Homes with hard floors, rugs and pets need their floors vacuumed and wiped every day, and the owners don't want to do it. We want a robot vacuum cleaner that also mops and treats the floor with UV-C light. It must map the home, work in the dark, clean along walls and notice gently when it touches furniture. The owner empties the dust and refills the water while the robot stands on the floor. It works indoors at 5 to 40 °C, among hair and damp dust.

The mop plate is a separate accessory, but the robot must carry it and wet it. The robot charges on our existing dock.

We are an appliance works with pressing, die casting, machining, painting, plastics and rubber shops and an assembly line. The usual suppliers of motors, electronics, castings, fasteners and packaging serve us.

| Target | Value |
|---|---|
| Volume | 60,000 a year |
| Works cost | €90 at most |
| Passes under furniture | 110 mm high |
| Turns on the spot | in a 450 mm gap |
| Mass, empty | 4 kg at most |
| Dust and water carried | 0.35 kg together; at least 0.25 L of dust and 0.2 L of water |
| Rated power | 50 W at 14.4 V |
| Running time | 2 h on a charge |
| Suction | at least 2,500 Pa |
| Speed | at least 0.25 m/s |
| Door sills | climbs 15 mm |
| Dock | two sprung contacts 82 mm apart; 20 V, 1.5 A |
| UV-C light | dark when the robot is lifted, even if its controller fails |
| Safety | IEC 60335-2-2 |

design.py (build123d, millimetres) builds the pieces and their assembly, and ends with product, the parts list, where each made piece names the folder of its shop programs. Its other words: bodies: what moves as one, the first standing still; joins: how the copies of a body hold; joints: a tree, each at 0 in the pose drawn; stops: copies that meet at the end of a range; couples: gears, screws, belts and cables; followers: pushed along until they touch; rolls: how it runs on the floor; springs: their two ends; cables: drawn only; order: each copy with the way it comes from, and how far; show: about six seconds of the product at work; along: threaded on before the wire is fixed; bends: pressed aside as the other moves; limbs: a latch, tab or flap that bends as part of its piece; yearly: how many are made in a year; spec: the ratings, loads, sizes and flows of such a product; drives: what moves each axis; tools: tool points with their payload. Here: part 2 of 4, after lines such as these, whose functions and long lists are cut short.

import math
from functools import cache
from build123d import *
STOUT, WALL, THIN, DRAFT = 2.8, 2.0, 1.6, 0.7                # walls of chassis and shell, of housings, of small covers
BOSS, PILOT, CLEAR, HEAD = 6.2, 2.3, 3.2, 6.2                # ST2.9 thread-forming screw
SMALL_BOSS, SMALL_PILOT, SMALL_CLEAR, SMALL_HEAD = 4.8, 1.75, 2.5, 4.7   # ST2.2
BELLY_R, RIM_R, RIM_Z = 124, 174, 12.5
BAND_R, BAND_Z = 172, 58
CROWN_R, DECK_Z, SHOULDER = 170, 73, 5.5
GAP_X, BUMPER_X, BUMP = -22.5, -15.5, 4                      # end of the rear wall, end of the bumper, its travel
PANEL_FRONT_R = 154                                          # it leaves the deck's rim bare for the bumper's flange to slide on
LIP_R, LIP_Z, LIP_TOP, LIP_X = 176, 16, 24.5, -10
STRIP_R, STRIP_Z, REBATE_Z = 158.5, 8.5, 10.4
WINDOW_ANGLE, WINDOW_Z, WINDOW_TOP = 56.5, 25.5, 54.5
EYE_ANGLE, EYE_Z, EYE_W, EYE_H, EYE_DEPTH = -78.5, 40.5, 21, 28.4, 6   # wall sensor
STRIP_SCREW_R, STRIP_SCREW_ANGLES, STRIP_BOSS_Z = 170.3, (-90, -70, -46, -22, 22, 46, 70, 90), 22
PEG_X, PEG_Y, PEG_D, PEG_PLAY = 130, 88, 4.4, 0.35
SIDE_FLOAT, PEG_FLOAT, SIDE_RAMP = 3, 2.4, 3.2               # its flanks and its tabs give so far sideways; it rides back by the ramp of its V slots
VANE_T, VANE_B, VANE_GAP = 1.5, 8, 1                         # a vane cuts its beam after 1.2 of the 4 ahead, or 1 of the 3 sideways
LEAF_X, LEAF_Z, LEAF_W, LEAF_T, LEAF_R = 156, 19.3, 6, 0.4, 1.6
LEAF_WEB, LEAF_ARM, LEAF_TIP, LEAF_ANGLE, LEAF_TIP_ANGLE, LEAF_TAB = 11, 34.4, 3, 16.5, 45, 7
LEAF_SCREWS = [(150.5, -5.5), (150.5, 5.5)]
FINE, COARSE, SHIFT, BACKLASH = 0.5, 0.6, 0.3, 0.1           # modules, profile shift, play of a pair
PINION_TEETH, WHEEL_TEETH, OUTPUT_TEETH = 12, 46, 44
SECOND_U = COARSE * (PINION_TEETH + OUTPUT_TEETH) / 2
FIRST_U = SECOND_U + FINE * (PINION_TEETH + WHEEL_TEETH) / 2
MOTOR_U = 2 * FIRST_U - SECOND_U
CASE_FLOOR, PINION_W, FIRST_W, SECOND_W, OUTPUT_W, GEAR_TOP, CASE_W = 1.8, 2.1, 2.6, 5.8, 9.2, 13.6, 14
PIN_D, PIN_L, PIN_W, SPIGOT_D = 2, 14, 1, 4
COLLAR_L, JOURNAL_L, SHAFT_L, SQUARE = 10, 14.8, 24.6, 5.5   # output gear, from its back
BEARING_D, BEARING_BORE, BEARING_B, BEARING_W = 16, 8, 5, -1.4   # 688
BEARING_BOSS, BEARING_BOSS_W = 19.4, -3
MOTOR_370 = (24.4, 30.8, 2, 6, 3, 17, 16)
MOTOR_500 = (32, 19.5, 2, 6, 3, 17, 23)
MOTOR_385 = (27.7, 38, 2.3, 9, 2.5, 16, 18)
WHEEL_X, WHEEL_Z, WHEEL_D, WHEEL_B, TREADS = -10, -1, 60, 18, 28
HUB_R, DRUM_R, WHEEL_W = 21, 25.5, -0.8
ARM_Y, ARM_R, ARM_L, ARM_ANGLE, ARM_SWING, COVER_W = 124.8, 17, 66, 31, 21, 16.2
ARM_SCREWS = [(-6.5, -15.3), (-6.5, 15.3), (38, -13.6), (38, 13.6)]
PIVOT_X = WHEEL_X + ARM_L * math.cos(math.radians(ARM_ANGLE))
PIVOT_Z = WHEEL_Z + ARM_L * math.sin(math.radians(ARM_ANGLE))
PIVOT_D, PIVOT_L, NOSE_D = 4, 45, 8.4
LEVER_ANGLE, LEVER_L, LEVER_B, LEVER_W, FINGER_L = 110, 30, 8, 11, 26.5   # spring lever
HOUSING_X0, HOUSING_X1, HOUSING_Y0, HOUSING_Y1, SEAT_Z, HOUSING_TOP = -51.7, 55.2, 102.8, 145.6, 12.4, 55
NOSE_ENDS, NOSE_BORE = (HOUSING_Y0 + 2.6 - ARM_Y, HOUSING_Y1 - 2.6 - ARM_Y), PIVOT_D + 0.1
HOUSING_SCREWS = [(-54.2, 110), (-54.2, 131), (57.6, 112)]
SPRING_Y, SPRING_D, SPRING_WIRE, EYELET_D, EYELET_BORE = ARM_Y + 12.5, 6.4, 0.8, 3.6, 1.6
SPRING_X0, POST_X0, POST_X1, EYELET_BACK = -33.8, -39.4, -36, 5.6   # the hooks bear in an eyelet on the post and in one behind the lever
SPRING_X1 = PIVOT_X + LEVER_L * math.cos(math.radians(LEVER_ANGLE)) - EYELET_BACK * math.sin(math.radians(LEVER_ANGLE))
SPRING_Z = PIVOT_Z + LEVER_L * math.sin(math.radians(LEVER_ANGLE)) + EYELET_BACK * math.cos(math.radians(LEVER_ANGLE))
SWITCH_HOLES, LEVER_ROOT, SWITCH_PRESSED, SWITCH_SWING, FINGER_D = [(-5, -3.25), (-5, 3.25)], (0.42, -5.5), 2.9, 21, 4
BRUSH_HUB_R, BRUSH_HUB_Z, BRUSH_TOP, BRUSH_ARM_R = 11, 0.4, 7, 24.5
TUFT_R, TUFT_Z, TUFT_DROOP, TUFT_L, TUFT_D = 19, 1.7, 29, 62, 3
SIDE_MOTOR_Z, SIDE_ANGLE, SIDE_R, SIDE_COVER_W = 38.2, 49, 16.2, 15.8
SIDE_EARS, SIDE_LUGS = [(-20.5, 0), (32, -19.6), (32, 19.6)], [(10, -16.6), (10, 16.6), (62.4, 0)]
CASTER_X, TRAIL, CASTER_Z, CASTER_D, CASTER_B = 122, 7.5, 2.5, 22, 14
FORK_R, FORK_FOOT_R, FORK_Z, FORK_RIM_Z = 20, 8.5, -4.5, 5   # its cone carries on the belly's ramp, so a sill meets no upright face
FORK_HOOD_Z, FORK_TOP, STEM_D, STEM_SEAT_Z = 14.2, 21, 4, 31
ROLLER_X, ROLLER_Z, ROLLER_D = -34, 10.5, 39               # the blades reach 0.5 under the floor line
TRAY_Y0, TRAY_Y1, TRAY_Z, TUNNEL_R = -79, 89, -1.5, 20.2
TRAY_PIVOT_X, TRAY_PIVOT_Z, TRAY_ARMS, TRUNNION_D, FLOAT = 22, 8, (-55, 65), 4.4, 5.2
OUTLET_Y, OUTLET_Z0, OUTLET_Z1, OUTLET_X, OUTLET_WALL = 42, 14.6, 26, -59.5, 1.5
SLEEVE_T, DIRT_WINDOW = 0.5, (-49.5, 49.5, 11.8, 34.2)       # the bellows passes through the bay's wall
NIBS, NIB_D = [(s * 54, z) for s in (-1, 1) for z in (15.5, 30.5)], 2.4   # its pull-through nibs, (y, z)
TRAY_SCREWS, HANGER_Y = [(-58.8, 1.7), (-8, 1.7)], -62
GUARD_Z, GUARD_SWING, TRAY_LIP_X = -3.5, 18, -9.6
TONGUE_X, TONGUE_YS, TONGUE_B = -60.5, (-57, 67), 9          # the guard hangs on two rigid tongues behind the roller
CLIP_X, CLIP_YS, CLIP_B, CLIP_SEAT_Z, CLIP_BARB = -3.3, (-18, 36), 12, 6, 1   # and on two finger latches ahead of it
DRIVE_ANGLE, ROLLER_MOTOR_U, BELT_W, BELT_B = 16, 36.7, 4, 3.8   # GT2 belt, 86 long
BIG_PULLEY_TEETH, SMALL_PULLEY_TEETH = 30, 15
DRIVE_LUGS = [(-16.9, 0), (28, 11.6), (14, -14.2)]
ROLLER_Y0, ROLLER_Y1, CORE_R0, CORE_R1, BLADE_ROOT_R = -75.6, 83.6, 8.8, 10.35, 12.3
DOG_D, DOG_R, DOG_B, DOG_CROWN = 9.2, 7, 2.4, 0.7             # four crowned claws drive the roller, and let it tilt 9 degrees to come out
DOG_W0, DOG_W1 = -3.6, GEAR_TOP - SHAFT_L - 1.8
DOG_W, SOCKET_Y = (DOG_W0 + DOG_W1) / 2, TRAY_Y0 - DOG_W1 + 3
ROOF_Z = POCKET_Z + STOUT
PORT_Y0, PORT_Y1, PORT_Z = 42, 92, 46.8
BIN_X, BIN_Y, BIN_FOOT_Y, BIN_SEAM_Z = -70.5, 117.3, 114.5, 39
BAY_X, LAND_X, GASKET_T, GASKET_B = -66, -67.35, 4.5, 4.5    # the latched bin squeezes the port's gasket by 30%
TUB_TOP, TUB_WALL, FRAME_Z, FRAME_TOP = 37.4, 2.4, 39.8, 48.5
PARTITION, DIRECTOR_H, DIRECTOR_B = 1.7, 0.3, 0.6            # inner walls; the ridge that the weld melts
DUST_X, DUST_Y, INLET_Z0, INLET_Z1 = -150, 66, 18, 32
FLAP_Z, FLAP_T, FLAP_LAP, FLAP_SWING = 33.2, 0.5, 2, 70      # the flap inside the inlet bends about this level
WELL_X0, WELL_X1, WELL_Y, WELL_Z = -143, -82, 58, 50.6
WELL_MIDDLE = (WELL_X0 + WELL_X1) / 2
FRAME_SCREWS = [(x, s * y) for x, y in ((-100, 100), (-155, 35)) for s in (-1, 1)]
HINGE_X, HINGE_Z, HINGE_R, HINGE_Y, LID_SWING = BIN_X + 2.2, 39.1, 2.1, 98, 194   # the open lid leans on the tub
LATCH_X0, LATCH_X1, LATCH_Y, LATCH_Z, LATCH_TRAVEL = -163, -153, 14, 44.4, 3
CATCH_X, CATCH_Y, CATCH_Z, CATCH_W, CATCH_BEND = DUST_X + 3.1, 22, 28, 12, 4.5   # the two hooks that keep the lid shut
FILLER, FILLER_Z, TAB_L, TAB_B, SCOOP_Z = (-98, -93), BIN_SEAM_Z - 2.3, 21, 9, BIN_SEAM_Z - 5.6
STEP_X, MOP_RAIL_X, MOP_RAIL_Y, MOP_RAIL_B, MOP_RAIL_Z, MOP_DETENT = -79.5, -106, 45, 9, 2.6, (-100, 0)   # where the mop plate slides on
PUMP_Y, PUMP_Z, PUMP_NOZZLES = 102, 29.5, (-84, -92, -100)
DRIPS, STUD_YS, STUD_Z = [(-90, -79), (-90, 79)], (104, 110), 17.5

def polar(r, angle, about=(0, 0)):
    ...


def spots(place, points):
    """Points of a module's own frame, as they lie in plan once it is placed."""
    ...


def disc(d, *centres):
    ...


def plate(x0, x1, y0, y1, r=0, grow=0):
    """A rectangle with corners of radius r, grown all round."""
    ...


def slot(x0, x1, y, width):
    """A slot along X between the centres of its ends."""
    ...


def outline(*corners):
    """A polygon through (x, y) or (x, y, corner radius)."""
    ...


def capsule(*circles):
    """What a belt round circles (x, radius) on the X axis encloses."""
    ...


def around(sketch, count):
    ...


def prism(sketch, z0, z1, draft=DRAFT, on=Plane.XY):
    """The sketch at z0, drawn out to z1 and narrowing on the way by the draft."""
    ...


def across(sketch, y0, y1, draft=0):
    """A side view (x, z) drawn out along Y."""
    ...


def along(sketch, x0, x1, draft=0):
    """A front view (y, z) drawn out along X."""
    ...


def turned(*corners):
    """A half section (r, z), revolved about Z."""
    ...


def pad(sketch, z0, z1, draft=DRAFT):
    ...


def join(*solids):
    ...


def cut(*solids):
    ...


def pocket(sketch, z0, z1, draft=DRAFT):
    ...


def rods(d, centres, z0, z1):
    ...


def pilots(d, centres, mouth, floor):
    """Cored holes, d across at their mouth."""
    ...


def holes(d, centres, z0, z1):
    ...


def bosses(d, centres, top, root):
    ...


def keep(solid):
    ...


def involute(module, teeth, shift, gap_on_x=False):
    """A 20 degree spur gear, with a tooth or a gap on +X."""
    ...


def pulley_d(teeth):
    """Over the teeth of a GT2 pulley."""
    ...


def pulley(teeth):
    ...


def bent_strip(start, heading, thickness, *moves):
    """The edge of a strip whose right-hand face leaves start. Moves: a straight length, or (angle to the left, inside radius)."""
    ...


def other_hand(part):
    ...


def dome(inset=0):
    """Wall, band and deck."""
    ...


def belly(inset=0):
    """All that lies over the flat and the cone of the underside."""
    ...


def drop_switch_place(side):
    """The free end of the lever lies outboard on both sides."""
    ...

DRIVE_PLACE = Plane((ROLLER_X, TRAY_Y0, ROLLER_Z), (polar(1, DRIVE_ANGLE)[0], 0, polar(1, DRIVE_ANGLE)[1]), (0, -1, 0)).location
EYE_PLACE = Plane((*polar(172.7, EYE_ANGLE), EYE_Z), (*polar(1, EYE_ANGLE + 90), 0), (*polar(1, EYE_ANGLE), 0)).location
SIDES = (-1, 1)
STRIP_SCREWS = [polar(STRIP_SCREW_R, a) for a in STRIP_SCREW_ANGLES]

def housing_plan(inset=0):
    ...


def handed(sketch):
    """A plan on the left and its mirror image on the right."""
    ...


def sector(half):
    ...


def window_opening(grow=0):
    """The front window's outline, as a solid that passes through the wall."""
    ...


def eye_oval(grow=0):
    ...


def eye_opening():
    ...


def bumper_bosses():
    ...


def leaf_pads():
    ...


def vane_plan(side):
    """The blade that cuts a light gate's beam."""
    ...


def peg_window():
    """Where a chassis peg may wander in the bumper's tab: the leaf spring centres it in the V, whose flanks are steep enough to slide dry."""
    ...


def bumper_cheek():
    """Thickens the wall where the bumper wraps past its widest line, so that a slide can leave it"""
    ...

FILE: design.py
@cache
def make_bumper():
    with BuildPart() as bumper:
        add(dome())
        add(prism(disc(2 * LIP_R), LIP_Z, LIP_TOP) & prism(plate(LIP_X - 2, 200, -200, 200), LIP_Z, LIP_TOP, 10))
        cut(dome(1.8))
        join(bumper_cheek(), bumper_cheek().mirror(Plane.XZ))
        cut(prism(disc(2 * (LIP_R - 2.7)) & plate(LIP_X + 2, 200, -200, 200), LIP_Z - 1, STRIP_BOSS_Z))
        keep(prism(plate(BUMPER_X, 200, -200, 200), LIP_Z, 80))
        reach = PANEL_FRONT_R + SIDE_FLOAT + 0.4                                     # its flange lies on the deck and clears the panel wherever it floats
        pocket(disc(2 * reach, (1.6, 0)) + plate(-30, 1.6, -reach, reach), 65, 80, 0)
        add((dome(1.7) - dome(3)) & prism(sector(WINDOW_ANGLE + 1.5) - disc(334.6), WINDOW_Z - 1.8, DECK_Z, 0))   # thicker round the window
        cut(window_opening() - dome(1.8), window_opening(-2.4), eye_opening())
        add([prism(plan, STRIP_BOSS_Z, LIP_Z) for plan in bumper_bosses()])
        add(prism(leaf_pads(), STRIP_BOSS_Z, LIP_Z))
        add([prism(vane_plan(side), LIP_Z + VANE_T, LIP_Z) for side in SIDES])
        holes(SMALL_PILOT, STRIP_SCREWS, LIP_Z - 1, STRIP_BOSS_Z - 0.6)
    return bumper.part


@cache
def make_bumper_strip():
    top, floor = LIP_Z - 0.25, STRIP_Z + THIN
    with BuildPart() as strip:
        add(turned((STRIP_R, STRIP_Z), (167, STRIP_Z), (RIM_R, STRIP_Z + 2), (RIM_R - 0.1, top), (RIM_R - 1.7, top), (RIM_R - 1.8, floor + 1.6), (166.8, floor), (STRIP_R, floor)))
        keep(prism(plate(BUMPER_X, 200, -200, 200), STRIP_Z - 1, LIP_Z + 1))
        for side in SIDES:                                                           # room to float sideways
            pocket(disc(2 * STRIP_R - 1, (-1, side * SIDE_FLOAT)), 0, LIP_Z, 0)
        for side in SIDES:                                                           # slotted tabs
            pad(plate(PEG_X - 5.5, PEG_X + 13, side * PEG_Y - 7.5, side * PEG_Y + 7.5, 2.5) & disc(2 * 166), STRIP_Z, floor, 0)
            pocket(Pos(PEG_X, side * PEG_Y) * peg_window(), 0, LIP_Z, 0)
        add(prism(disc(7.2, *STRIP_SCREWS), floor - 0.5, LIP_Z) & turned((160, floor - 0.5), (170, floor - 0.5), (RIM_R - 0.3, floor + 1), (RIM_R - 0.4, LIP_Z), (160, LIP_Z)))
        pocket(disc(SMALL_HEAD, *STRIP_SCREWS), STRIP_Z - 1, LIP_Z - THIN)
        holes(SMALL_CLEAR, STRIP_SCREWS, 0, LIP_Z)
    return strip.part


@cache
def make_front_window():
    with BuildPart() as window:
        add((dome() - dome(1.8)) & window_opening(-0.2))
    return window.part


@cache
def make_sensor_cup():
    """Z points out of the bumper, 0 at its face."""
    with BuildPart() as cup:
        pad(eye_oval(2.6), 0, -3.6, 2)
        pad(eye_oval(1.6), 0, -EYE_DEPTH - 1.4, 2)
        pocket(eye_oval(0.2), 1, -EYE_DEPTH, 2)
        keep(EYE_PLACE.inverse() * dome(1.8))
        pocket(plate(-8.6, 8.6, -7.7, 1.8, 1), 0, -10, 0)
    return cup.part


@cache
def make_leaf_spring():
    """Web on Z = 0 and along Y; the arms spring toward +Z, the tab is folded to -Z."""
    arm = (LEAF_ARM, (-LEAF_TIP_ANGLE, LEAF_R), LEAF_TIP)
    with BuildPart() as leaf:
        add(along(bent_strip((0, 0), 0, LEAF_T, LEAF_WEB, (LEAF_ANGLE, LEAF_R), *arm), -LEAF_W / 2, LEAF_W / 2))
        mirror(about=Plane.XZ)
        add(across(bent_strip((0, 0), 0, LEAF_T, LEAF_W / 2 + 1, (-90, LEAF_R), LEAF_TAB), -9, 9))
        cut(along(disc(SMALL_CLEAR, *[(y, x - LEAF_X) for x, y in LEAF_SCREWS]), 0, 10))
    return leaf.part


# ================================================================ gear set
@cache
def make_motor_pinion():
    with BuildPart() as pinion:
        pad(involute(FINE, PINION_TEETH, SHIFT), 0, SECOND_W - 0.2 - PINION_W, 0)
        holes(MOTOR_370[2] - 0.06, [(0, 0)], 0, 5)
    return pinion.part


def compound_gear(face, module, length):
    """A wheel from Z = 0 with a pinion on it, bored to run on a pin."""
    with BuildPart() as gear:
        pad(involute(FINE, WHEEL_TEETH, -SHIFT, True), 0, face, 0)
        pad(involute(module, PINION_TEETH, SHIFT), face, length, 0)
        pocket(disc(18.4) - disc(9.6), face, THIN, 3)
        holes(PIN_D + 0.12, [(0, 0)], 0, length)
    return gear.part


@cache
def make_first_gear():
    return compound_gear(SECOND_W - FIRST_W - 0.4, FINE, OUTPUT_W - FIRST_W - 0.25)


@cache
def make_second_gear():
    return compound_gear(OUTPUT_W - SECOND_W - 0.4, COARSE, CASE_W - SECOND_W - 0.2)


@cache
def make_output_gear():
    """Its back on Z = 0; collar, journal and square follow."""
    with BuildPart() as gear:
        pad(involute(COARSE, OUTPUT_TEETH, -SHIFT, True), 0, GEAR_TOP - OUTPUT_W, 0)
        pad(disc(9.3), GEAR_TOP - OUTPUT_W, COLLAR_L)
        pad(disc(BEARING_BORE - 0.04), COLLAR_L, JOURNAL_L, 0)
        pad(plate(-SQUARE / 2, SQUARE / 2, -SQUARE / 2, SQUARE / 2, 0.6), JOURNAL_L, SHAFT_L, 0.55)
        pocket(disc(20.6) - disc(9.2), 0, 2.2, 3)
        pocket(disc(SPIGOT_D + 0.22), 0, COLLAR_L - 1.5, 0.55)
        pocket(disc(PILOT), SHAFT_L, COLLAR_L - 2, 0.55)
    return gear.part


def motor_seat(motor, u):
    """Cuts the holes for a can motor's boss and its two screws."""
    holes(6.4 if motor[2] == 2 else 10.2, [(u, 0)], -1, CASE_FLOOR + 1)
    holes(motor[4] + 0.25, [(u, s * motor[5] / 2) for s in SIDES], -1, CASE_FLOOR + 1)


def case_pins():
    """Bosses on a case's floor that carry the gears' pins."""
    pad(disc(5.2, (FIRST_U, 0)), CASE_FLOOR, FIRST_W - 0.1, 0)
    pad(disc(4.7, (SECOND_U, 0)), CASE_FLOOR, SECOND_W - 0.1)
    holes(PIN_D, [(FIRST_U, 0), (SECOND_U, 0)], PIN_W, CASE_W)


def cover_pins():
    """The same under a cover; one seat is a short slot, so that both pins go in."""
    pad(disc(4.8, (FIRST_U, 0)), CASE_W, OUTPUT_W - 0.1)
    pocket(disc(PIN_D + 0.02, (SECOND_U, 0)) + slot(FIRST_U - 0.15, FIRST_U + 0.15, 0, PIN_D + 0.02), 0, PIN_W + PIN_L + 0.05, 0)


def cover_spigot():
    """The stub that the back of an output gear runs on."""
    pad(disc(5.4), CASE_W, GEAR_TOP + 0.25, 0)
    pad(disc(SPIGOT_D), GEAR_TOP + 0.25, OUTPUT_W + 0.4, 0)


def bearing_bore():
    """For a 688 bearing: a straight press seat, a drafted mouth and a lead-in."""
    r = BEARING_D / 2 - 0.04
    return turned((0, 0), (r, 0), (r, 2.8), (r + 0.04, BEARING_B - 0.4), (r + 0.44, BEARING_B), (0, BEARING_B))


def bearing_seat():
    """A boss through a case's floor, with the seat of a 688 bearing and a lip behind it."""
    pad(disc(BEARING_BOSS), 0, BEARING_BOSS_W)
    pad(disc(BEARING_BOSS), 0, BEARING_W + BEARING_B)
    cut(Pos(0, 0, BEARING_W) * bearing_bore(), rods(13, [(0, 0)], BEARING_BOSS_W, 0))


# ================================================================ wheel modules
def arm_plan(inset=0):
    return capsule((0, ARM_R - inset), (FIRST_U, ARM_R - inset), (MOTOR_U, 13.8 - inset), (ARM_L, 5.6 - inset))


def arm_room(inset=0):
    return capsule((0, ARM_R - 2.1 - inset), (FIRST_U, ARM_R - 2.1 - inset), (MOTOR_U, 11.7 - inset)) - disc(SMALL_BOSS + 0.4 + 2 * inset, *ARM_SCREWS)


def arm_blank():
    """The right arm as moulded; its pivot's hole is cored small and drilled."""
    lever = Pos(ARM_L, 0) * Rot(0, 0, LEVER_ANGLE - ARM_ANGLE)
    eyelet = lever * Pos(LEVER_L, EYELET_BACK) * Rot(0, 0, -LEVER_ANGLE) * Pos(EYELET_BORE / 2, 0)
    with BuildPart() as arm:
        for plan in (arm_plan(), disc(6.6, *ARM_SCREWS)):
            pad(plan, LEVER_W, 0)
            pad(plan, LEVER_W, CASE_W, 0)
        pad(lever * plate(0, LEVER_L + 2.2, -LEVER_B / 2, LEVER_B / 2, 1.5) + eyelet * slot(0, 4, 0, EYELET_D), LEVER_W, CASE_W, 0)
        pocket(eyelet * disc(EYELET_BORE), CASE_W, LEVER_W, 0)
        pad(lever * disc(FINGER_D, (FINGER_L, 0)), LEVER_W, -1)                      # presses the drop switch
        pad(disc(NOSE_D, (ARM_L, 0)), 1, NOSE_ENDS[0])
        pad(disc(NOSE_D - 0.4, (ARM_L, 0)), CASE_W, NOSE_ENDS[1], 0.6)
        pad(disc(33) - disc(30), 0, -3.4, 1)                                         # dust collar, runs inside the hub
        pocket(arm_room(), CASE_W, CASE_FLOOR)
        pocket(outline((MOTOR_U + 12.4, -5.2, 0.8), (ARM_L - 4.8, -3.8, 0.8), (ARM_L - 4.8, 3.8, 0.8), (MOTOR_U + 12.4, 5.2, 0.8)) - disc(26.4, (MOTOR_U, 0)), CASE_W, CASE_FLOOR, 0.55)
        bearing_seat()
        case_pins()
        motor_seat(MOTOR_370, MOTOR_U)
        cut(*[pilots(PIVOT_D - 0.2, [(ARM_L, 0)], end, CASE_FLOOR / 2) for end in NOSE_ENDS])
        cut(pilots(SMALL_PILOT, ARM_SCREWS, CASE_W, CASE_FLOOR))
    return arm.part


@cache
def make_right_wheel_arm():
    with BuildPart() as arm:
        add(arm_blank())
        holes(NOSE_BORE, [(ARM_L, 0)], *NOSE_ENDS)
    return arm.part


@cache
def make_right_arm_cover():
    with BuildPart() as cover:
        pad(arm_plan(), CASE_W, CASE_W + 1, 0)
        pad(arm_plan(1.3) & plate(-30, ARM_L - 5.5, -30, 30), CASE_W + 1, COVER_W, 12)
        pad(disc(6.6, *ARM_SCREWS), CASE_W, COVER_W - 0.5, 0)
        cut(across(outline((0, COVER_W), (-ARM_R - 3, COVER_W - 1.05), (-ARM_R - 3, 20), (0, 20)), -30, 30))   # the face falls away behind the axle
        cover_pins()
        cover_spigot()
        holes(NOSE_D, [(ARM_L, 0)], 0, 20)
        holes(SMALL_HEAD - 0.2, ARM_SCREWS, CASE_W + 1, 20)
        holes(SMALL_CLEAR, ARM_SCREWS, 0, 20)
    return cover.part


@cache
def make_left_wheel_arm():
    return other_hand(make_right_wheel_arm())


@cache
def make_left_arm_cover():
    return other_hand(make_right_arm_cover())


def housing_hood(inset=0):
    axle = polar(-ARM_L, ARM_ANGLE - ARM_SWING, (PIVOT_X, PIVOT_Z))
    r = HOUSING_TOP - axle[1] - inset
    side = disc(2 * r, axle) + plate(axle[0], 70, 0, axle[1] + r) + plate(axle[0] - r, 0, 0, axle[1])
    return prism(housing_plan(inset), SEAT_Z - inset, 60) & across(side, 90, 160)


def lever_slot():
    """The slot in the housing's roof; the lever meets its ends with the wheel hanging and with the robot standing."""
    reach = lambda angle, face: PIVOT_X + (HOUSING_TOP - PIVOT_Z) / math.tan(math.radians(angle)) + face * LEVER_B / 2 / math.sin(math.radians(angle))
    front = reach(LEVER_ANGLE - ARM_SWING, 1)
    return plate(reach(LEVER_ANGLE, -1), front, SPRING_Y - 2, SPRING_Y + 2) + plate(PIVOT_X - 2.4, front, ARM_Y - 1.6, SPRING_Y)


def motor_notch():
    return across(outline((13.4, 0), (42.4, 0), (41.9, 42.4, 11), (13.9, 42.4, 11)), 80, 107)


def eyelet_window():
    """Through the roof, for the steel that forms the underside of the post's eyelet."""
    return prism(plate(POST_X1 - 0.2, SPRING_X0 + 1.3, SPRING_Y - EYELET_D / 2, SPRING_Y + EYELET_D / 2, grow=0.1), SPRING_Z - 1.3, 40, -1)


@cache
def make_left_wheel_housing():
    with BuildPart() as housing:
        add(housing_hood())
        bosses(BOSS, HOUSING_SCREWS, SEAT_Z + 10, SEAT_Z)
        eyelet = SPRING_X0 - EYELET_BORE / 2
        pad(plate(POST_X0, POST_X1, SPRING_Y - 4, SPRING_Y + 4, 1.2), SPRING_Z + 1.3, 44, -0.6)   # the spring's post
        cut(eyelet_window())
        pad(slot(POST_X1 - 1, eyelet, SPRING_Y, EYELET_D), SPRING_Z - 1.3, SPRING_Z + 1.3, 0)
        holes(EYELET_BORE, [(eyelet, SPRING_Y)], SPRING_Z - 1.3, SPRING_Z + 1.3)
        pad(disc(1.96, *spots(drop_switch_place(1), SWITCH_HOLES)), HOUSING_TOP - 1, HOUSING_TOP + 5, 0)
        cut(housing_hood(WALL), motor_notch())
        pocket(lever_slot(), HOUSING_TOP - 3, HOUSING_TOP + 1, 0)
        cut(across(disc(PIVOT_D - 0.06, (PIVOT_X, PIVOT_Z)), 100, 150))
        holes(PILOT, HOUSING_SCREWS, 0, SEAT_Z + 8.6)
    return housing.part


@cache
def make_right_wheel_housing():
    return other_hand(make_left_wheel_housing())


def drum():
    """The hub's outside, which the tyre is moulded round."""
    step = WHEEL_W - 2
    return prism(disc(2 * DRUM_R), step, WHEEL_W - WHEEL_B) + prism(disc(2 * HUB_R), step, WHEEL_W, 0) + prism(around(disc(2.6, (DRUM_R - 0.1, 0)), 6), step, WHEEL_W - WHEEL_B + 2)


@cache
def make_wheel_hub():
    web, end = WHEEL_W - 3.7, GEAR_TOP - SHAFT_L
    with BuildPart() as hub:
        add(drum())
        pocket(disc(35), WHEEL_W, web, 1)
        pocket(disc(2 * DRUM_R - 4.4), WHEEL_W - WHEEL_B, web - 1.8)
        pocket(disc(46.2) - disc(38.6), web - 1.8, web, 2)
        pad(disc(10), web, BEARING_W - 0.1, 0)
        pad(disc(10.4), web - 1, end - 1.8)
        pad(around(plate(4.5, DRUM_R - 1.5, -0.7, 0.7), 6), web + 0.05, end - 1, 0.6)
        pocket(plate(-SQUARE / 2, SQUARE / 2, -SQUARE / 2, SQUARE / 2, 0.5, 0.04), BEARING_W, end, 0.55)
        holes(CLEAR, [(0, 0)], -20, 0)
    return hub.part


@cache
def make_tyre():
    middle, r = WHEEL_W - WHEEL_B / 2, WHEEL_D / 2
    with BuildPart() as tyre:
        add(turned((0, WHEEL_W), (r - 1, WHEEL_W), (r - 0.2, WHEEL_W - 0.8), (r, middle), (r - 0.2, WHEEL_W - WHEEL_B + 0.8), (r - 1, WHEEL_W - WHEEL_B), (0, WHEEL_W - WHEEL_B)))
        groove = outline((r - 1.6, -0.8), (r + 1, -1.5), (r + 1, 1.5), (r - 1.6, 0.8))
        pocket(around(groove, TREADS), WHEEL_W, middle, 1)
        pocket(Rot(0, 0, 180 / TREADS) * around(groove, TREADS), WHEEL_W - WHEEL_B, middle, 1)
        cut(drum())
    return tyre.part


def coil(d, wire, length):
    with BuildPart() as spring:
        pad(disc(d) - disc(d - 2 * wire), 0, length, 0)
    return spring.part


@cache
def make_wheel_spring():
    """Its length is taken inside the hooks."""
    return coil(SPRING_D, SPRING_WIRE, SPRING_X1 - SPRING_X0)


# ================================================================ side brushes
def side_plan(inset=0):
    return capsule((0, SIDE_R - inset), (MOTOR_U, SIDE_R - inset))


@cache
def make_side_gear_case():
    with BuildPart() as case:
        pad(side_plan(), CASE_W, 0)
        pad(disc(SMALL_BOSS + 0.3, *SIDE_LUGS), CASE_W, 0)
        pocket(side_plan(THIN), CASE_W, CASE_FLOOR)
        case_pins()
        pad(disc(5.6), CASE_FLOOR, OUTPUT_W - 0.1)
        pad(disc(SPIGOT_D), OUTPUT_W - 0.1, GEAR_TOP, 0)
        pocket(disc(2.3), 0, GEAR_TOP - 2)
        motor_seat(MOTOR_500, MOTOR_U)
        cut(pilots(SMALL_PILOT, SIDE_LUGS, CASE_W, CASE_FLOOR))
    return case.part


@cache
def make_side_gear_cover():
    with BuildPart() as cover:
        ears = [disc(7.4, (u, v)) + (plate(u - 3.7, u + 3.7, v, v * 0.7) if v else plate(u, u + 6, -3.7, 3.7)) for u, v in SIDE_EARS]
        pad(side_plan() + disc(SMALL_BOSS + 0.6, *SIDE_LUGS) + ears, CASE_W, SIDE_COVER_W, 0)
        pad(side_plan(THIN + 0.15) - side_plan(THIN + 1.2) & plate(15, 70, -20, 20), CASE_W, CASE_W - 1.5, 0)   # locating lip
        pad(disc(13), SIDE_COVER_W, OUTPUT_W + JOURNAL_L)
        pad(disc(6, (FIRST_U, 0), (SECOND_U, 0)), CASE_W, SIDE_COVER_W + 0.6, 0)
        cover_pins()
        pocket(disc(9.9), CASE_W, OUTPUT_W + COLLAR_L + 0.2)
        holes(BEARING_BORE + 0.12, [(0, 0)], 0, 30)
        holes(SMALL_CLEAR, SIDE_LUGS, 0, 20)
        holes(CLEAR, SIDE_EARS, 0, 20)
    return cover.part


def tuft_places():
    return [Rot(0, 0, angle) * Pos(TUFT_R, 0, TUFT_Z) * Rot(0, 90 + TUFT_DROOP, 0) for angle in (0, 120, 240)]


def brush_section(lift=0):
    """The underside of hub and arms, as (r, z) from the axis outward."""
    slope, far = math.tan(math.radians(TUFT_DROOP)), BRUSH_ARM_R + 2
    under = lambda r: TUFT_Z - 3.1 - (r - TUFT_R) * slope + lift
    return [(0, BRUSH_HUB_Z + lift), (TUFT_R - (BRUSH_HUB_Z - TUFT_Z + 3.1) / slope, BRUSH_HUB_Z + lift), (far, under(far))]


def brush_blank():
    """The hub as moulded."""
    seat, top = SIDE_MOTOR_Z - OUTPUT_W - SHAFT_L, SIDE_MOTOR_Z - OUTPUT_W - JOURNAL_L - 0.3
    under = brush_section()
    with BuildPart() as hub:
        pad(disc(2 * BRUSH_HUB_R), BRUSH_HUB_Z, BRUSH_TOP, 2)
        arms = prism(around(plate(8, BRUSH_ARM_R, -2.7, 2.7, 0.8), 3), -7, 8, 1)
        add(arms & turned(*under, (under[2][0], under[2][1] + 6.2), (15, BRUSH_TOP), (0, BRUSH_TOP)))
        pocket(disc(17.6), BRUSH_TOP, seat - 1, 3)
        pad(disc(10.2), BRUSH_HUB_Z + 1, top, 1)
        pocket(plate(-SQUARE / 2, SQUARE / 2, -SQUARE / 2, SQUARE / 2, 0.5, 0.04), top, seat, 0.55)
        holes(HEAD, [(0, 0)], 0, seat - 1.5)
        holes(CLEAR, [(0, 0)], 0, top)
    return hub.part


@cache
def make_brush_hub():
    with BuildPart() as hub:
        add(brush_blank())
        cut(*[place * prism(disc(TUFT_D + 0.1), 0, 12, 0) for place in tuft_places()])
    return hub.part


@cache
def make_felt_seal():
    with BuildPart() as felt:
        pad(disc(16.4) - disc(10.1), 0, 2, 0)
    return felt.part


# ================================================================ caster
def fork_bowl(inset=0):
    return turned((0, FORK_Z + inset), (FORK_FOOT_R - inset / 3, FORK_Z + inset), (FORK_R - inset, FORK_RIM_Z + inset / 2), (FORK_R - 0.2 - inset * 0.8, FORK_HOOD_Z + 1.8 + inset), (0, FORK_HOOD_Z + 1.8 + inset))


def fork_slot(wall=0):
    return prism(plate(-25, CASTER_D / 2 - TRAIL + 1, -CASTER_B / 2 - 0.5, CASTER_B / 2 + 0.5, 1.5, wall), FORK_Z - 1, FORK_HOOD_Z + wall)


@cache
def make_caster_fork():
    with BuildPart() as fork:
        add(fork_bowl())
        cut(fork_bowl(1.8))
        add(fork_slot(1.8) & fork_bowl())
        add(prism(plate(-TRAIL - 2.5, -TRAIL + 2.5, -20, 20), FORK_Z, CASTER_Z + 3) & fork_bowl(0.9))
        bosses(8.4, [(0, 0)], FORK_TOP, FORK_HOOD_Z + 1)
        cut(fork_slot(), across(disc(2.94, (-TRAIL, CASTER_Z)), -25, 25))
        holes(STEM_D - 0.08, [(0, 0)], 0, FORK_TOP)
    return fork.part

@cache
def make_caster_roller():
    r, b = CASTER_D / 2, CASTER_B / 2
    with BuildPart() as roller:
        with BuildSketch(Plane.XZ):
            with BuildLine():
                ThreePointArc((r - 2.2, -b), (r, 0), (r - 2.2, b))
                Polyline((r - 2.2, b), (0, b), (0, -b), (r - 2.2, -b))
            make_face()
        revolve(axis=Axis.Z)
        for side in SIDES:
            pocket(disc(15) - disc(6.2), side * b, side, 1)
        holes(3.15, [(0, 0)], -b, b)
    return roller.part


def stem_section(groove=True):
    """Head under Z = 0, as (r, z)."""
    r, clip = STEM_D / 2, STEM_SEAT_Z - FORK_HOOD_Z + 0.1
    neck = [(r, clip), (1.6, clip), (1.6, clip + 0.65), (r, clip + 0.65)] if groove else []
    return [(0, -1.3), (3.1, -1.3), (3.4, -1), (3.4, 0), (r, 0), *neck, (r, clip + 2), (r - 0.4, clip + 2.4), (0, clip + 2.4)]


@cache
def make_caster_stem():
    with BuildPart() as stem:
        add(turned(*stem_section()))
    return stem.part


# ================================================================ roller carriage
def tunnel(wall=0):
    """The roller's chamber, grown by wall."""
    r = TUNNEL_R + wall
    side = disc(2 * r, (ROLLER_X, ROLLER_Z)) + outline((ROLLER_X - r - 0.25, TRAY_Z - 1), (ROLLER_X + r + 0.25, TRAY_Z - 1), (ROLLER_X + r, ROLLER_Z), (ROLLER_X - r, ROLLER_Z))
    return across(side, -100, 100) & prism(plate(-70, 0, TRAY_Y0 + 2.4, TRAY_Y1 - 1.8, grow=wall * 1.8 / 1.7) + plate(-70, 0, TRAY_Y0 + 2.4 - 2 * wall, 0), TRAY_Z - 1, 40)


def outlet(wall=0):
    """The duct from the chamber to the bin."""
    mouth = plate(-OUTLET_Y, OUTLET_Y, OUTLET_Z0, OUTLET_Z1, 2, wall)
    return along(mouth, OUTLET_X, ROLLER_X - 10, -1) if wall else along(mouth, OUTLET_X - 1, ROLLER_X - 8, 1)


def cap_slot():
    return prism(plate(ROLLER_X - 6.4, ROLLER_X + 6.4, TRAY_Y1 - 4, TRAY_Y1 + 20), TRAY_Z, ROLLER_Z + 6.1)


def drive_holes():
    """For the gear case's bearing boss and its two screws."""
    return Part([*across(disc(BEARING_BOSS + 0.2, (ROLLER_X, ROLLER_Z)), TRAY_Y0 - 1, TRAY_Y0 + 4).solids(), *across(disc(PILOT, *TRAY_SCREWS), TRAY_Y0 - 1, TRAY_Y0 + 9).solids()])


def under_loop(y):
    """Finger room under a latch's loop."""
    return across(outline((TRAY_LIP_X, TRAY_Z - 1), (TRAY_LIP_X, TRAY_Z), (-6.5, CLIP_SEAT_Z - 2.6), (2, CLIP_SEAT_Z - 2.6), (2, TRAY_Z - 1)), y - CLIP_B / 2 - 3, y + CLIP_B / 2 + 3)


@cache
def make_roller_tray():
    wall, top = 1.7, TRAY_Z + 1.8
    with BuildPart() as tray:
        add(tunnel(wall))
        pad(plate(-58.4, TRAY_LIP_X, TRAY_Y0, TRAY_Y1), TRAY_Z, top, 0)
        add(outlet(OUTLET_WALL))
        for y in TONGUE_YS:                                                          # lugs for the guard's tongues
            pad(plate(TONGUE_X, -58, y - TONGUE_B / 2 - 1, y + TONGUE_B / 2 + 1), TRAY_Z, top, 0)
        for y in CLIP_YS:                                                            # loops for its latches
            loop = plate(-13.5, CLIP_X + 2.1, y - CLIP_B / 2 - 2, y + CLIP_B / 2 + 2) - plate(-14, CLIP_X + 0.05, y - CLIP_B / 2 - 0.3, y + CLIP_B / 2 + 0.3)
            add(prism(loop, TRAY_Z, CLIP_SEAT_Z) - under_loop(y))
        for y in TRAY_ARMS:                                                          # trailing arms and trunnions
            add(across(outline((-11, TRAY_Z), (-6, TRAY_Z), (TRAY_PIVOT_X, TRAY_PIVOT_Z - 1.5), (TRAY_PIVOT_X, TRAY_PIVOT_Z + 1.5), (-6.5, TRAY_Z + 2.9), (-12.5, TRAY_Z + 2.9)), y - 7, y + 7))
            add(across(disc(TRUNNION_D, (TRAY_PIVOT_X, TRAY_PIVOT_Z)), y - 11, y + 11))
        for x, z in TRAY_SCREWS:
            lug = across(disc(BOSS, (x, z)) + outline((x - BOSS / 2 - 0.05, TRAY_Z), (x + BOSS / 2 + 0.05, TRAY_Z), (x + BOSS / 2, z), (x - BOSS / 2, z)), TRAY_Y0, TRAY_Y0 + 11)
            add(lug & prism(plate(-70, 0, TRAY_Y0 - 1, TRAY_Y0 + 10.4), TRAY_Z, 8))
        bosses(BOSS, [(ROLLER_X, HANGER_Y)], ROOF_Z + 0.05, ROLLER_Z + TUNNEL_R)
        cut(tunnel(), outlet())
        keep(prism(plate(-80, 40, TRAY_Y0, 100), TRAY_Z, 50, 0))
        cut(drive_holes(), cap_slot())
        holes(PILOT, [(ROLLER_X, HANGER_Y)], ROLLER_Z + TUNNEL_R - 1, 50)
    return tray.part


def drive_plan(inset=0):
    motor = Pos(ROLLER_MOTOR_U, 0) * Rot(0, 0, 90) * slot(-MOTOR_385[5] / 2, MOTOR_385[5] / 2, 0, 9.6 - 2 * inset)
    return capsule((0, 15.9 - inset), (ROLLER_MOTOR_U, 8.6 - inset)) + motor


def drive_ears():
    return [tuple((DRIVE_PLACE.inverse() * Pos(x, TRAY_Y0, z)).position)[:2] for x, z in TRAY_SCREWS]


@cache
def make_roller_gear_case():
    with BuildPart() as case:
        pad(drive_plan(), 0, CASE_W)
        pad(disc(SMALL_BOSS + 0.4, *DRIVE_LUGS), 0, CASE_W)
        webs = [Rot(0, 0, math.degrees(math.atan2(v, u))) * plate(10, math.hypot(u, v), -3.2, 3.2) for u, v in drive_ears()]
        pad(disc(6.5, *drive_ears()) + webs, 0, CASE_FLOOR)
        pocket(drive_plan(1.5), CASE_W, CASE_FLOOR, 0.6)
        bearing_seat()
        pad(disc(5.2, (SECOND_U, 0)), CASE_FLOOR, BELT_W - 0.2, 0)
        holes(PIN_D, [(SECOND_U, 0)], PIN_W, CASE_W)
        motor_seat(MOTOR_385, ROLLER_MOTOR_U)
        holes(CLEAR, drive_ears(), -1, 5)
        cut(pilots(SMALL_PILOT, DRIVE_LUGS, CASE_W, CASE_FLOOR))
    return case.part


@cache
def make_roller_gear_cover():
    with BuildPart() as cover:
        pad(drive_plan(0.1) + disc(SMALL_BOSS + 0.3, *DRIVE_LUGS), CASE_W, SIDE_COVER_W, 0)
        pad(disc(6, (SECOND_U, 0)), CASE_W, SIDE_COVER_W + 0.6, 0)
        pad(drive_plan(1.65) - drive_plan(2.7) & plate(22, 50, -20, 20), CASE_W, CASE_W - 1.5, 0)   # locating lip
        cover_spigot()
        holes(PIN_D + 0.02, [(SECOND_U, 0)], 0, PIN_W + PIN_L + 0.05)
        holes(SMALL_CLEAR, DRIVE_LUGS, 0, 20)
    return cover.part


@cache
def make_pulley_gear():
    """From Z = 0: a GT2 pulley, its flange, and the pinion that turns the roller's gear."""
    with BuildPart() as gear:
        pad(pulley(BIG_PULLEY_TEETH), 0, BELT_B + 0.3, 0)
        pad(disc(pulley_d(BIG_PULLEY_TEETH) + 2), BELT_B + 0.3, OUTPUT_W - BELT_W - 0.15, 0)
        pad(involute(COARSE, PINION_TEETH, SHIFT), OUTPUT_W - BELT_W - 0.15, CASE_W - BELT_W - 0.1, 0)
        pocket(disc(14.2) - disc(5.8), 0, 3, 3)
        holes(PIN_D + 0.12, [(0, 0)], 0, CASE_W)
    return gear.part


@cache
def make_motor_pulley():
    with BuildPart() as wheel:
        pad(disc(pulley_d(SMALL_PULLEY_TEETH) + 1.6), -1, 0, 0)
        pad(pulley(SMALL_PULLEY_TEETH), 0, BELT_B + 1, 0)
        holes(MOTOR_385[2] - 0.06, [(0, 0)], -1, 6)
    return wheel.part


def claws(d, reach, width):
    """A hub with a claw at each corner of the gear's square."""
    return disc(d) + (Rot(0, 0, 45) * around(plate(0, reach + 1, -width / 2, width / 2), 4) & disc(2 * reach))


@cache
def make_roller_dog():
    """In the gear case's frame; screwed on the output gear's square, against the bearing."""
    tip = DOG_R - DOG_CROWN
    with BuildPart() as dog:
        for end in (DOG_W0, DOG_W1):
            pad(claws(DOG_D, DOG_R + 0.3, DOG_B), DOG_W, end)
        keep(turned((0, DOG_W1), (tip, DOG_W1), (DOG_R, DOG_W - 0.6), (DOG_R, DOG_W + 0.6), (tip, DOG_W0), (0, DOG_W0)))
        pad(disc(DOG_D - 0.2), DOG_W0, BEARING_W - 0.1, 0)
        pocket(plate(-SQUARE / 2, SQUARE / 2, -SQUARE / 2, SQUARE / 2, 0.5, 0.04), BEARING_W, GEAR_TOP - SHAFT_L, 0.55)
        holes(CLEAR, [(0, 0)], -20, 0)
    return dog.part


@cache
def make_roller_core():
    """Z is the body's Y: a socket for the dog's claws at the drive end, a bearing seat at the other."""
    bore, flange = DOG_D + 2 * DOG_CROWN + 0.1, BLADE_ROOT_R + 0.7
    with BuildPart() as core:
        add(turned((0, ROLLER_Y0), (CORE_R0, ROLLER_Y0), (CORE_R1, ROLLER_Y1 - 2), (flange, ROLLER_Y1 - 2), (flange, ROLLER_Y1), (0, ROLLER_Y1)))
        add(prism(around(plate(9, CORE_R1 + 1.1, -0.9, 0.9), 4), ROLLER_Y1 - 1, ROLLER_Y1 - 30))   # keys in the blades
        cut(turned((0, SOCKET_Y + 2), (5.9, SOCKET_Y + 2), (7.35, ROLLER_Y1 - BEARING_B), (0, ROLLER_Y1 - BEARING_B)), Pos(0, 0, ROLLER_Y1 - BEARING_B) * bearing_bore())
        pocket(claws(bore, DOG_R + 0.2, DOG_B + 2 * DOG_CROWN + 0.1), ROLLER_Y0, SOCKET_Y, 0.55)
        pocket(disc(bore + 2), ROLLER_Y0, ROLLER_Y0 + 1.2, 45)                        # lead-in
    return core.part


BLADE_MIDDLE, BLADE_HALF, BLADE_TWIST = (ROLLER_Y0 + ROLLER_Y1 - 2) / 2, (ROLLER_Y1 - 2 - ROLLER_Y0) / 2, 50


def twisted(section, side):
    """The section drawn out from the roller's middle toward one end, turning as the blades do."""
    face = (Pos(0, 0, BLADE_MIDDLE) * Rot(0, 0, 45 - BLADE_TWIST / 2) * section).face()
    return Solid.extrude_linear_with_rotation(face, (0, 0, BLADE_MIDDLE), (0, 0, side * (BLADE_HALF - 1)), BLADE_TWIST * side)


@cache
def make_roller_blades():
    """A sleeve with four blades in a V that sweeps the dirt to the middle."""
    blade = outline((BLADE_ROOT_R - 1.4, -1), (ROLLER_D / 2, -0.6), (ROLLER_D / 2, 0.6), (BLADE_ROOT_R - 1.4, 1))
    with BuildPart() as blades:
        pad(disc(2 * BLADE_ROOT_R), BLADE_MIDDLE - BLADE_HALF, BLADE_MIDDLE + BLADE_HALF, 0)
        for side in SIDES:
            add([Rot(0, 0, angle) * twisted(blade, side) for angle in range(0, 360, 90)])
        cut(turned((0, ROLLER_Y0 - 1), (CORE_R0 - 0.5, ROLLER_Y0 - 1), (CORE_R1 - 0.5, ROLLER_Y1 - 1), (0, ROLLER_Y1 - 1)), make_roller_core())
    return blades.part


@cache
def make_roller_cap():
    """Z = 0 at the bearing's outer face, +Z outboard."""
    flange = TRAY_Y1 - 2.4 - ROLLER_Y1
    with BuildPart() as cap:
        pad(disc(23.6), flange - 2, flange, 0)
        pad(disc(10.2), flange - 2, 0, 0)
        pad(disc(BEARING_BORE + 0.04), 0, -BEARING_B, 0)
        pad(plate(-6, 6, TRAY_Z - ROLLER_Z + 0.05, 6), flange - 2, flange + 4.4, 0.55)
        pocket(plate(-4.3, 4.3, TRAY_Z - ROLLER_Z + 1.8, 4.3, 1), flange + 4.4, flange, 1)
        pocket(disc(4.4), flange + 1, -BEARING_B + 1.6)
    return cap.part


def tongue_window(y):
    return plate(TONGUE_X - 0.7, TONGUE_X + 2.2, y - TONGUE_B / 2 - 0.5, y + TONGUE_B / 2 + 0.5)


def guard_tongue(y):
    """It lies over a lug of the tray, with room to swing about the lug's edge."""
    x, seat = TONGUE_X, TRAY_Z + 1.85
    side = outline((x - 2.4, TRAY_Z - 0.5), (x - 0.7, TRAY_Z - 0.5), (x - 0.7, seat), (x, seat), (x + 1.9, seat + 0.7), (x + 1.9, seat + 2), (x - 2.2, seat + 2))
    return across(side, y - TONGUE_B, y + TONGUE_B) & prism(plate(x - 5, x + 5, y - TONGUE_B / 2, y + TONGUE_B / 2), TRAY_Z - 1, 5)


def clip_inside():
    """(x, z) of the latch's inner face, from the guard's sole over the bend to the finger tab."""
    return [(TRAY_LIP_X + 1.5, GUARD_Z + 0.4), (TRAY_LIP_X + 1.8, 13), (CLIP_X - 3.1, 13), (CLIP_X - 1.3, CLIP_SEAT_Z), (CLIP_X - 1.2, GUARD_Z + 0.7)]


def guard_latch(y):
    """A U spring with a square barb; a fingertip presses its tab toward the roller."""
    x, seat = CLIP_X, CLIP_SEAT_Z + 0.05
    side = outline((TRAY_LIP_X + 0.15, GUARD_Z + 0.4), *clip_inside(), (x - 0.1, GUARD_Z + 0.7), (x, seat), (x + CLIP_BARB, seat), (x + CLIP_BARB, seat + 0.6),
                   (x - 2, 14.3), (TRAY_LIP_X + 0.5, 14.3))
    plan = plate(TRAY_LIP_X - 1, 0, y - CLIP_B / 2, y + CLIP_B / 2)
    return across(side, y - CLIP_B, y + CLIP_B) & prism(plan, GUARD_Z, 15, 0.55)


def guard_section(lift=0):
    """The guard's sole from rear to front, as (x, z)."""
    return [(-78, -0.3 + lift), (-69, GUARD_Z + lift), (-9, GUARD_Z + lift), (-1, -0.6 + lift)]


def dovetail(top, grow=0):
    """(x, z) of the lip's tongue, from the sole up to top and down again."""
    foot, head = 0.9 + grow, 0.9 + grow + (top - GUARD_Z) / 4
    return [(-54.5 + foot, GUARD_Z), (-54.5 + head, top), (-54.5 - head, top), (-54.5 - foot, GUARD_Z)]


def lip_slot():
    return across(outline(*dovetail(TRAY_Z + 1)), ROLLER_Y0 + 1, ROLLER_Y1 - 1)


@cache
def make_roller_guard():
    with BuildPart() as guard:
        add(across(outline(*guard_section(), *guard_section(TRAY_Z - GUARD_Z)[::-1]), TRAY_Y0 + 0.4, TRAY_Y1))
        pocket(plate(-10, 1, TRAY_Y0, TRAY_ARMS[0] + 7.5) + plate(-10, 1, TRAY_ARMS[1] - 7.5, TRAY_ARMS[1] + 7.5), -5, 5, 0)
        pocket(plate(ROLLER_X - 16, ROLLER_X + 16, ROLLER_Y0 - 0.5, ROLLER_Y1 + 0.5, 0.8), -5, 5, 0)
        cut(lip_slot())
        pocket(plate(-63.5, TONGUE_X, TRAY_Y0, TRAY_Y0 + 11), TRAY_Z - 0.6, 5, 0)     # clears the tray's screw lug as it swings
        for y in TONGUE_YS:
            pocket(tongue_window(y), -5, 5, 0)
            add(guard_tongue(y))
        for y in CLIP_YS:
            pocket(plate(TRAY_LIP_X + 1.5, 1, y - CLIP_B / 2 - 2.5, y + CLIP_B / 2 + 2.5), -5, 5, 0)
            add(guard_latch(y))
    return guard.part


def lip_section():
    """(x, z): a blade that trails behind the roller, with a tongue for the guard's slot."""
    return [(-61.4, GUARD_Z), (-58.9, -7.6), (-58.2, -7.6), (-51.7, GUARD_Z - 0.5), (-51.7, GUARD_Z), *dovetail(TRAY_Z - 0.1, 0.03)]


@cache
def make_guard_lip():
    with BuildPart() as lip:
        add(across(outline(*lip_section()), ROLLER_Y0 + 1, ROLLER_Y1 - 1))
    return lip.part


SLEEVE_W = OUTLET_X - BAY_X


def sleeve_body(share):
    """The way through the bellows, grown by that share of its wall. Rows: depth, half width, bottom and top, and the wall's width at side, bottom and top."""
    collar = OUTLET_Y + OUTLET_WALL, OUTLET_Z0 - OUTLET_WALL, OUTLET_Z1 + OUTLET_WALL
    waist = OUTLET_Y + 0.5, INLET_Z0 - 0.5, INLET_Z1
    rows = [(-3, *collar, 1.6, 1.6, 1.6), (0, *collar, 1.6, 1.2, 1.8), (3.5, OUTLET_Y + 5.5, OUTLET_Z0, INLET_Z1 + 0.5, 1.8, 1.4, 1.8), (SLEEVE_W, *waist, 2, 1.5, 1.2),
            (SLEEVE_W + 1, *waist, 1.3, 1.3, 1.3), (OUTLET_X - BIN_X + 0.25, OUTLET_Y + 3, INLET_Z0 - 3, INLET_Z1 + 2.5, 1.2, 1.2, 1.2)]
    t = share * SLEEVE_T
    rings = [(Pos(0, 0, w) * plate(-half - side * t, half + side * t, z0 - low * t, z1 + high * t, 3.5 + t)).face().outer_wire() for w, half, z0, z1, side, low, high in rows]
    return Solid.make_loft(rings, True)


@cache
def make_outlet_sleeve():
    """A thin bellows. Z = 0 at the duct's mouth, +Z toward the bin; X across. Its collar grips the duct, its flange is buttoned to the bay's wall,
    its lip lies on the bin; the fold has the slack for the carriage's float, so nothing rubs and nothing opens."""
    with BuildPart() as sleeve:
        add(sleeve_body(1))
        pad(plate(*DIRT_WINDOW, 2, 2.4) + plate(NIBS[0][0], NIBS[-1][0], NIBS[0][1], NIBS[-1][1], 0.1, 2.6), SLEEVE_W, SLEEVE_W + 1, 0)
        r = NIB_D / 2
        nib = turned((0, 0.5), (r, 0.5), (r, -2.5), (r + 0.5, -2.5), (r + 0.5, -2.9), (r - 0.5, -4.2), (0, -4.2))
        add([Pos(*p, SLEEVE_W) * nib for p in NIBS])
        cut(sleeve_body(0))
    return sleeve.part


# ================================================================ dust and water bin
def bin_plan(inset=0, half=BIN_Y, r=RIM_R + 5):
    return plate(-200, BIN_X - inset, inset - half, half - inset) & disc(2 * r)


def dust_plan(grow=0):
    return outline((BIN_X - TUB_WALL + grow, -DUST_Y - grow), (BIN_X - TUB_WALL + grow, DUST_Y + grow), (DUST_X - grow, DUST_Y + grow, 18 + grow), (DUST_X - grow, -DUST_Y - grow, 18 + grow))


def pump_bay(grow=0):
    return plate(-110 - grow, BIN_X + grow, PUMP_Y - 8.6 - grow, 130)


def bin_step(wall=0):
    """Room for the roller guard's heel."""
    return prism(plate(STEP_X, -60, TRAY_Y0 - 0.5, TRAY_Y1 + 0.7, 1, wall), 11.3 + wall, -1, -2)


def tub_windows():
    """The dirt's inlet and the holes of the contact studs."""
    inlet, studs = plate(-OUTLET_Y, OUTLET_Y, INLET_Z0, INLET_Z1, 2), disc(2.5, *[(y, STUD_Z) for y in STUD_YS])
    return Part([*along(inlet, BIN_X + 0.5, BIN_X - 3.5, 1).solids(), *along(studs, BIN_X + 0.5, BIN_X - 3.5).solids()])


def mop_rails():
    """Two dovetail grooves, open to the front: the mop plate slides on while the bin is out."""
    half = MOP_RAIL_B / 2
    section = outline((1.8 - half, -0.5), (half - 1.8, -0.5), (half, MOP_RAIL_Z), (-half, MOP_RAIL_Z))
    return [along(Pos(s * MOP_RAIL_Y, 0) * section, BIN_X + 0.5, MOP_RAIL_X, 0.55) for s in SIDES]


def energy_directors():
    """A closed ridge on the outer wall, and one on each inner wall that runs into it."""
    half, middle = DIRECTOR_B / 2, TUB_WALL / 2
    rim = lambda inset: bin_plan(inset, BIN_Y - 0.2, 172.9 - inset)
    dust = lambda grow: dust_plan(grow) + plate(-80, -60, -DUST_Y - grow, DUST_Y + grow)
    inner = [(plan(PARTITION / 2 + half) - plan(PARTITION / 2 - half) - plate(BIN_X - middle + 0.2, 0, -200, 200)) & rim(middle - 0.2) for plan in (dust, pump_bay)]
    return [prism(plan, TUB_TOP - DIRECTOR_H, TUB_TOP, 30) for plan in (rim(middle - half) - rim(middle + half), *inner)]


@cache
def make_bin_tub():
    wall, sides = TUB_WALL, lambda half: plate(-200, -60, -half, half)
    with BuildPart() as tub:
        pad(sides(BIN_Y), RIM_Z, TUB_TOP - DIRECTOR_H)
        pad(sides(BIN_FOOT_Y), RIM_Z, -1)
        keep(dome() & belly() & prism(bin_plan(half=130), -1, 40, 0))
        cut(bin_step())
        # three rooms: 0.32 L of dust in the middle, 0.22 L of water round it, a dry corner for the pump
        room = prism(bin_plan(wall, BIN_Y - 0.2, 170.5), TUB_TOP, RIM_Z + wall) + prism(bin_plan(wall, BIN_FOOT_Y + 0.2, 170.5), TUB_TOP, 0)
        rails = handed(plate(MOP_RAIL_X, STEP_X, MOP_RAIL_Y - MOP_RAIL_B / 2, MOP_RAIL_Y + MOP_RAIL_B / 2, grow=2))
        room = (room & belly(wall)) - bin_step(wall) - prism(rails, MOP_RAIL_Z + 2, 0, -3)
        walls = (dust_plan(PARTITION) - dust_plan() & plate(-200, BIN_X - wall - 0.1, -99, 99)) + handed(plate(-80, -60, DUST_Y, DUST_Y + PARTITION))
        cut(room - prism(walls, TUB_TOP, 0, -0.6) - prism(pump_bay(PARTITION) - pump_bay() & plate(-200, BIN_X - 0.5, 0, 120), TUB_TOP, 0, -0.6))
        add(energy_directors())                                                      # drawn before the weld, which sinks the cover by their height
        cut(*mop_rails(), prism(disc(6, MOP_DETENT), 0, 0.8, 45))
        for x in (-86, -102):                                                        # the pump's cradle
            add(prism(plate(x - 0.6, x + 0.6, PUMP_Y - 9, PUMP_Y + 7), PUMP_Z - 7.05, 0, -0.6) & belly(1))
        pad(disc(2.7, *DRIPS), 8, 1, -1)                                             # spigots for 2 x 3.2 silicone tube
        holes(1.2, DRIPS, -1, 9)
        for x in PUMP_NOZZLES:
            cut(across(disc(3.3, (x, PUMP_Z + 4.5)) + outline((x - 1.65, PUMP_Z + 4.5), (x + 1.65, PUMP_Z + 4.5), (x + 1.8, 40), (x - 1.8, 40)), PUMP_Y - 11, PUMP_Y - 7))
        cut(tub_windows())
    return tub.part


def catch_ways():
    way = outline((CATCH_X - 0.1, CATCH_Z - 1), (CATCH_X - 0.1, CATCH_Z), (CATCH_X - 1, BIN_SEAM_Z + 1), (CATCH_X + 2, BIN_SEAM_Z + 1), (CATCH_X + 2, CATCH_Z - 1))
    return [across(way, y - CATCH_W / 2 - 1.5, y + CATCH_W / 2 + 1.5) for y in (-CATCH_Y, CATCH_Y)]


def filler_scoop(grow=0):
    """Finger room under and behind the plug's tab."""
    return Pos(*FILLER) * plate(-TAB_L - 12, -12.6, -8, 8, 4, grow)


@cache
def make_tank_cover():
    with BuildPart() as cover:
        add(prism(bin_plan(half=BIN_Y - 0.3, r=172.85), TUB_TOP, BIN_SEAM_Z, 0))
        pad(disc(25, FILLER), TUB_TOP, FILLER_Z - THIN, 0)
        pad(filler_scoop(THIN), TUB_TOP, SCOOP_Z - THIN, 2)
        lip = (bin_plan(TUB_WALL + 0.4, BIN_Y - 0.2, 170.1) - bin_plan(TUB_WALL + 1.6, BIN_Y - 0.2, 168.9)) & plate(-200, -113, -200, 200)
        pad(lip, TUB_TOP, TUB_TOP - 1.5, 0)                                          # locates it for the welder
        pocket(dust_plan(-3), 30, 45, 0)
        for y in (-CATCH_Y, CATCH_Y):                                                # lips for the lid's hooks, leaning with their swing
            pad(plate(CATCH_X - 2.3, CATCH_X - 0.1, y - CATCH_W / 2 - 1, y + CATCH_W / 2 + 1), TUB_TOP + 0.1, CATCH_Z, 0.55)
        cut(*catch_ways())
        pinch = BIN_X - TUB_WALL - FLAP_T - 0.05                                     # a rib that holds the flap's upper edge to the wall
        pad(plate(pinch - 1.2, pinch, -OUTLET_Y - FLAP_LAP, OUTLET_Y + FLAP_LAP), TUB_TOP, FLAP_Z + 0.5)
        for x in PUMP_NOZZLES:                                                       # tongues that shut the slots over the pump's nozzles
            pad(plate(x - 1.6, x + 1.6, PUMP_Y - 9.9, PUMP_Y - 8.6), TUB_TOP, PUMP_Z + 6.2, 0)
        pocket(Pos(*FILLER) * (disc(21.6) + plate(-14, 0, -TAB_B / 2 - 0.5, TAB_B / 2 + 0.5)), FILLER_Z, 45, 0)
        pocket(filler_scoop(), BIN_SEAM_Z, SCOOP_Z, 2)
        holes(15, [FILLER], 30, 45)
        eye = disc(2 * HINGE_R, (HINGE_X, HINGE_Z)) + plate(BIN_X - 1, HINGE_X, TUB_TOP, BIN_SEAM_Z)
        for side in SIDES:
            add(across(eye, side * (HINGE_Y + 7.2), side * (HINGE_Y + 14)))
            cut(across(disc(PIN_D + 0.04, (HINGE_X, HINGE_Z)), side * HINGE_Y, side * 120))
    return cover.part


@cache
def make_filler_plug():
    with BuildPart() as plug:
        add(turned((0, 2.1), (10.4, 2.1), (10.5, 0), (7.75, 0), (7.75, -3.6), (7, -5), (5.6, -5), (5.8, 0), (0, 0.2)))
        pad(plate(-TAB_L, -9, -TAB_B / 2, TAB_B / 2, 2), 0, THIN, 0)                  # pull tab, with a bead to grip
        pad(plate(-TAB_L + 0.4, -TAB_L + 2.4, -3, 3, 0.8), THIN, 2.3, 0)
        holes(0.6, [(0, 0)], -1, 3)                                                  # lets air into the tank, too fine for water to run out
    return plug.part


@cache
def make_inlet_flap():
    """Y = 0 where it bends; the air lifts it, and it falls shut when the fan stops or the bin is tipped."""
    return sheet(plate(-OUTLET_Y - FLAP_LAP, OUTLET_Y + FLAP_LAP, INLET_Z0 - FLAP_LAP - FLAP_Z, TUB_TOP - DIRECTOR_H - 0.4 - FLAP_Z, 1), FLAP_T)


def lid_room(wall):
    return dome(wall) & prism(bin_plan(wall, BIN_Y - 0.3), BIN_SEAM_Z + 0.2 - bool(wall), BAND_Z - wall)


def lid_notches():
    """For the latch's thumb ledge, and the port to the fan"""
    return (prism(plate(-195, LATCH_X0, -LATCH_Y + 2, LATCH_Y - 2), BAND_Z - THIN, BIN_SEAM_Z - 1, -0.55),
            prism(plate(BIN_X - 4, BIN_X + 25, PORT_Y0, PORT_Y1), BIN_SEAM_Z - 1, FRAME_TOP, 1))


@cache
def make_bin_lid():
    foot = FRAME_Z + 1.6
    with BuildPart() as lid:
        add(lid_room(0))
        cut(lid_room(THIN))
        # the latch's guide, closed against the air in the lid
        add(prism(plate(-180, LATCH_X1 + 1.9, -LATCH_Y - 1.9, LATCH_Y + 1.9), BAND_Z - 1, foot, 0.55) & dome(0.8))
        pocket(plate(LATCH_X0 - 0.05, LATCH_X1 + 0.05, -LATCH_Y - 0.3, LATCH_Y + 0.3), BAND_Z - THIN, foot - 1, -0.55)
        pocket(plate(LATCH_X0 - 0.05, LATCH_X0 + 4.8, -6.3, 6.3), BAND_Z - 3, BAND_Z + 1, 0)   # backs the tooth right under its catch
        bosses(SMALL_BOSS, FRAME_SCREWS, FRAME_Z + 3.7, BAND_Z - 1)
        cut(pilots(SMALL_PILOT, FRAME_SCREWS, FRAME_Z + 3.7, BAND_Z - THIN))
        cut(*lid_notches())
        eye = disc(2 * HINGE_R, (HINGE_X, HINGE_Z)) + plate(BIN_X - 1, HINGE_X, BIN_SEAM_Z + 0.2, HINGE_Z + HINGE_R)
        for side in SIDES:
            add(across(eye, side * HINGE_Y, side * (HINGE_Y + 7)))
            cut(across(disc(PIN_D + 0.15, (HINGE_X, HINGE_Z)), side * (HINGE_Y - 1), side * 120))
    return lid.part


def well_plan(grow=0):
    return plate(WELL_X0, WELL_X1, -WELL_Y, WELL_Y, 6, grow)


def at_well_ends(section, width):
    """A front view (y, z) that hangs at each end of the filter's well."""
    left = along(section, WELL_MIDDLE - width, WELL_MIDDLE + width) & prism(plate(WELL_MIDDLE - width / 2, WELL_MIDDLE + width / 2, 0, 99), FRAME_Z + 1, 0)
    return [left, left.mirror(Plane.XZ)]
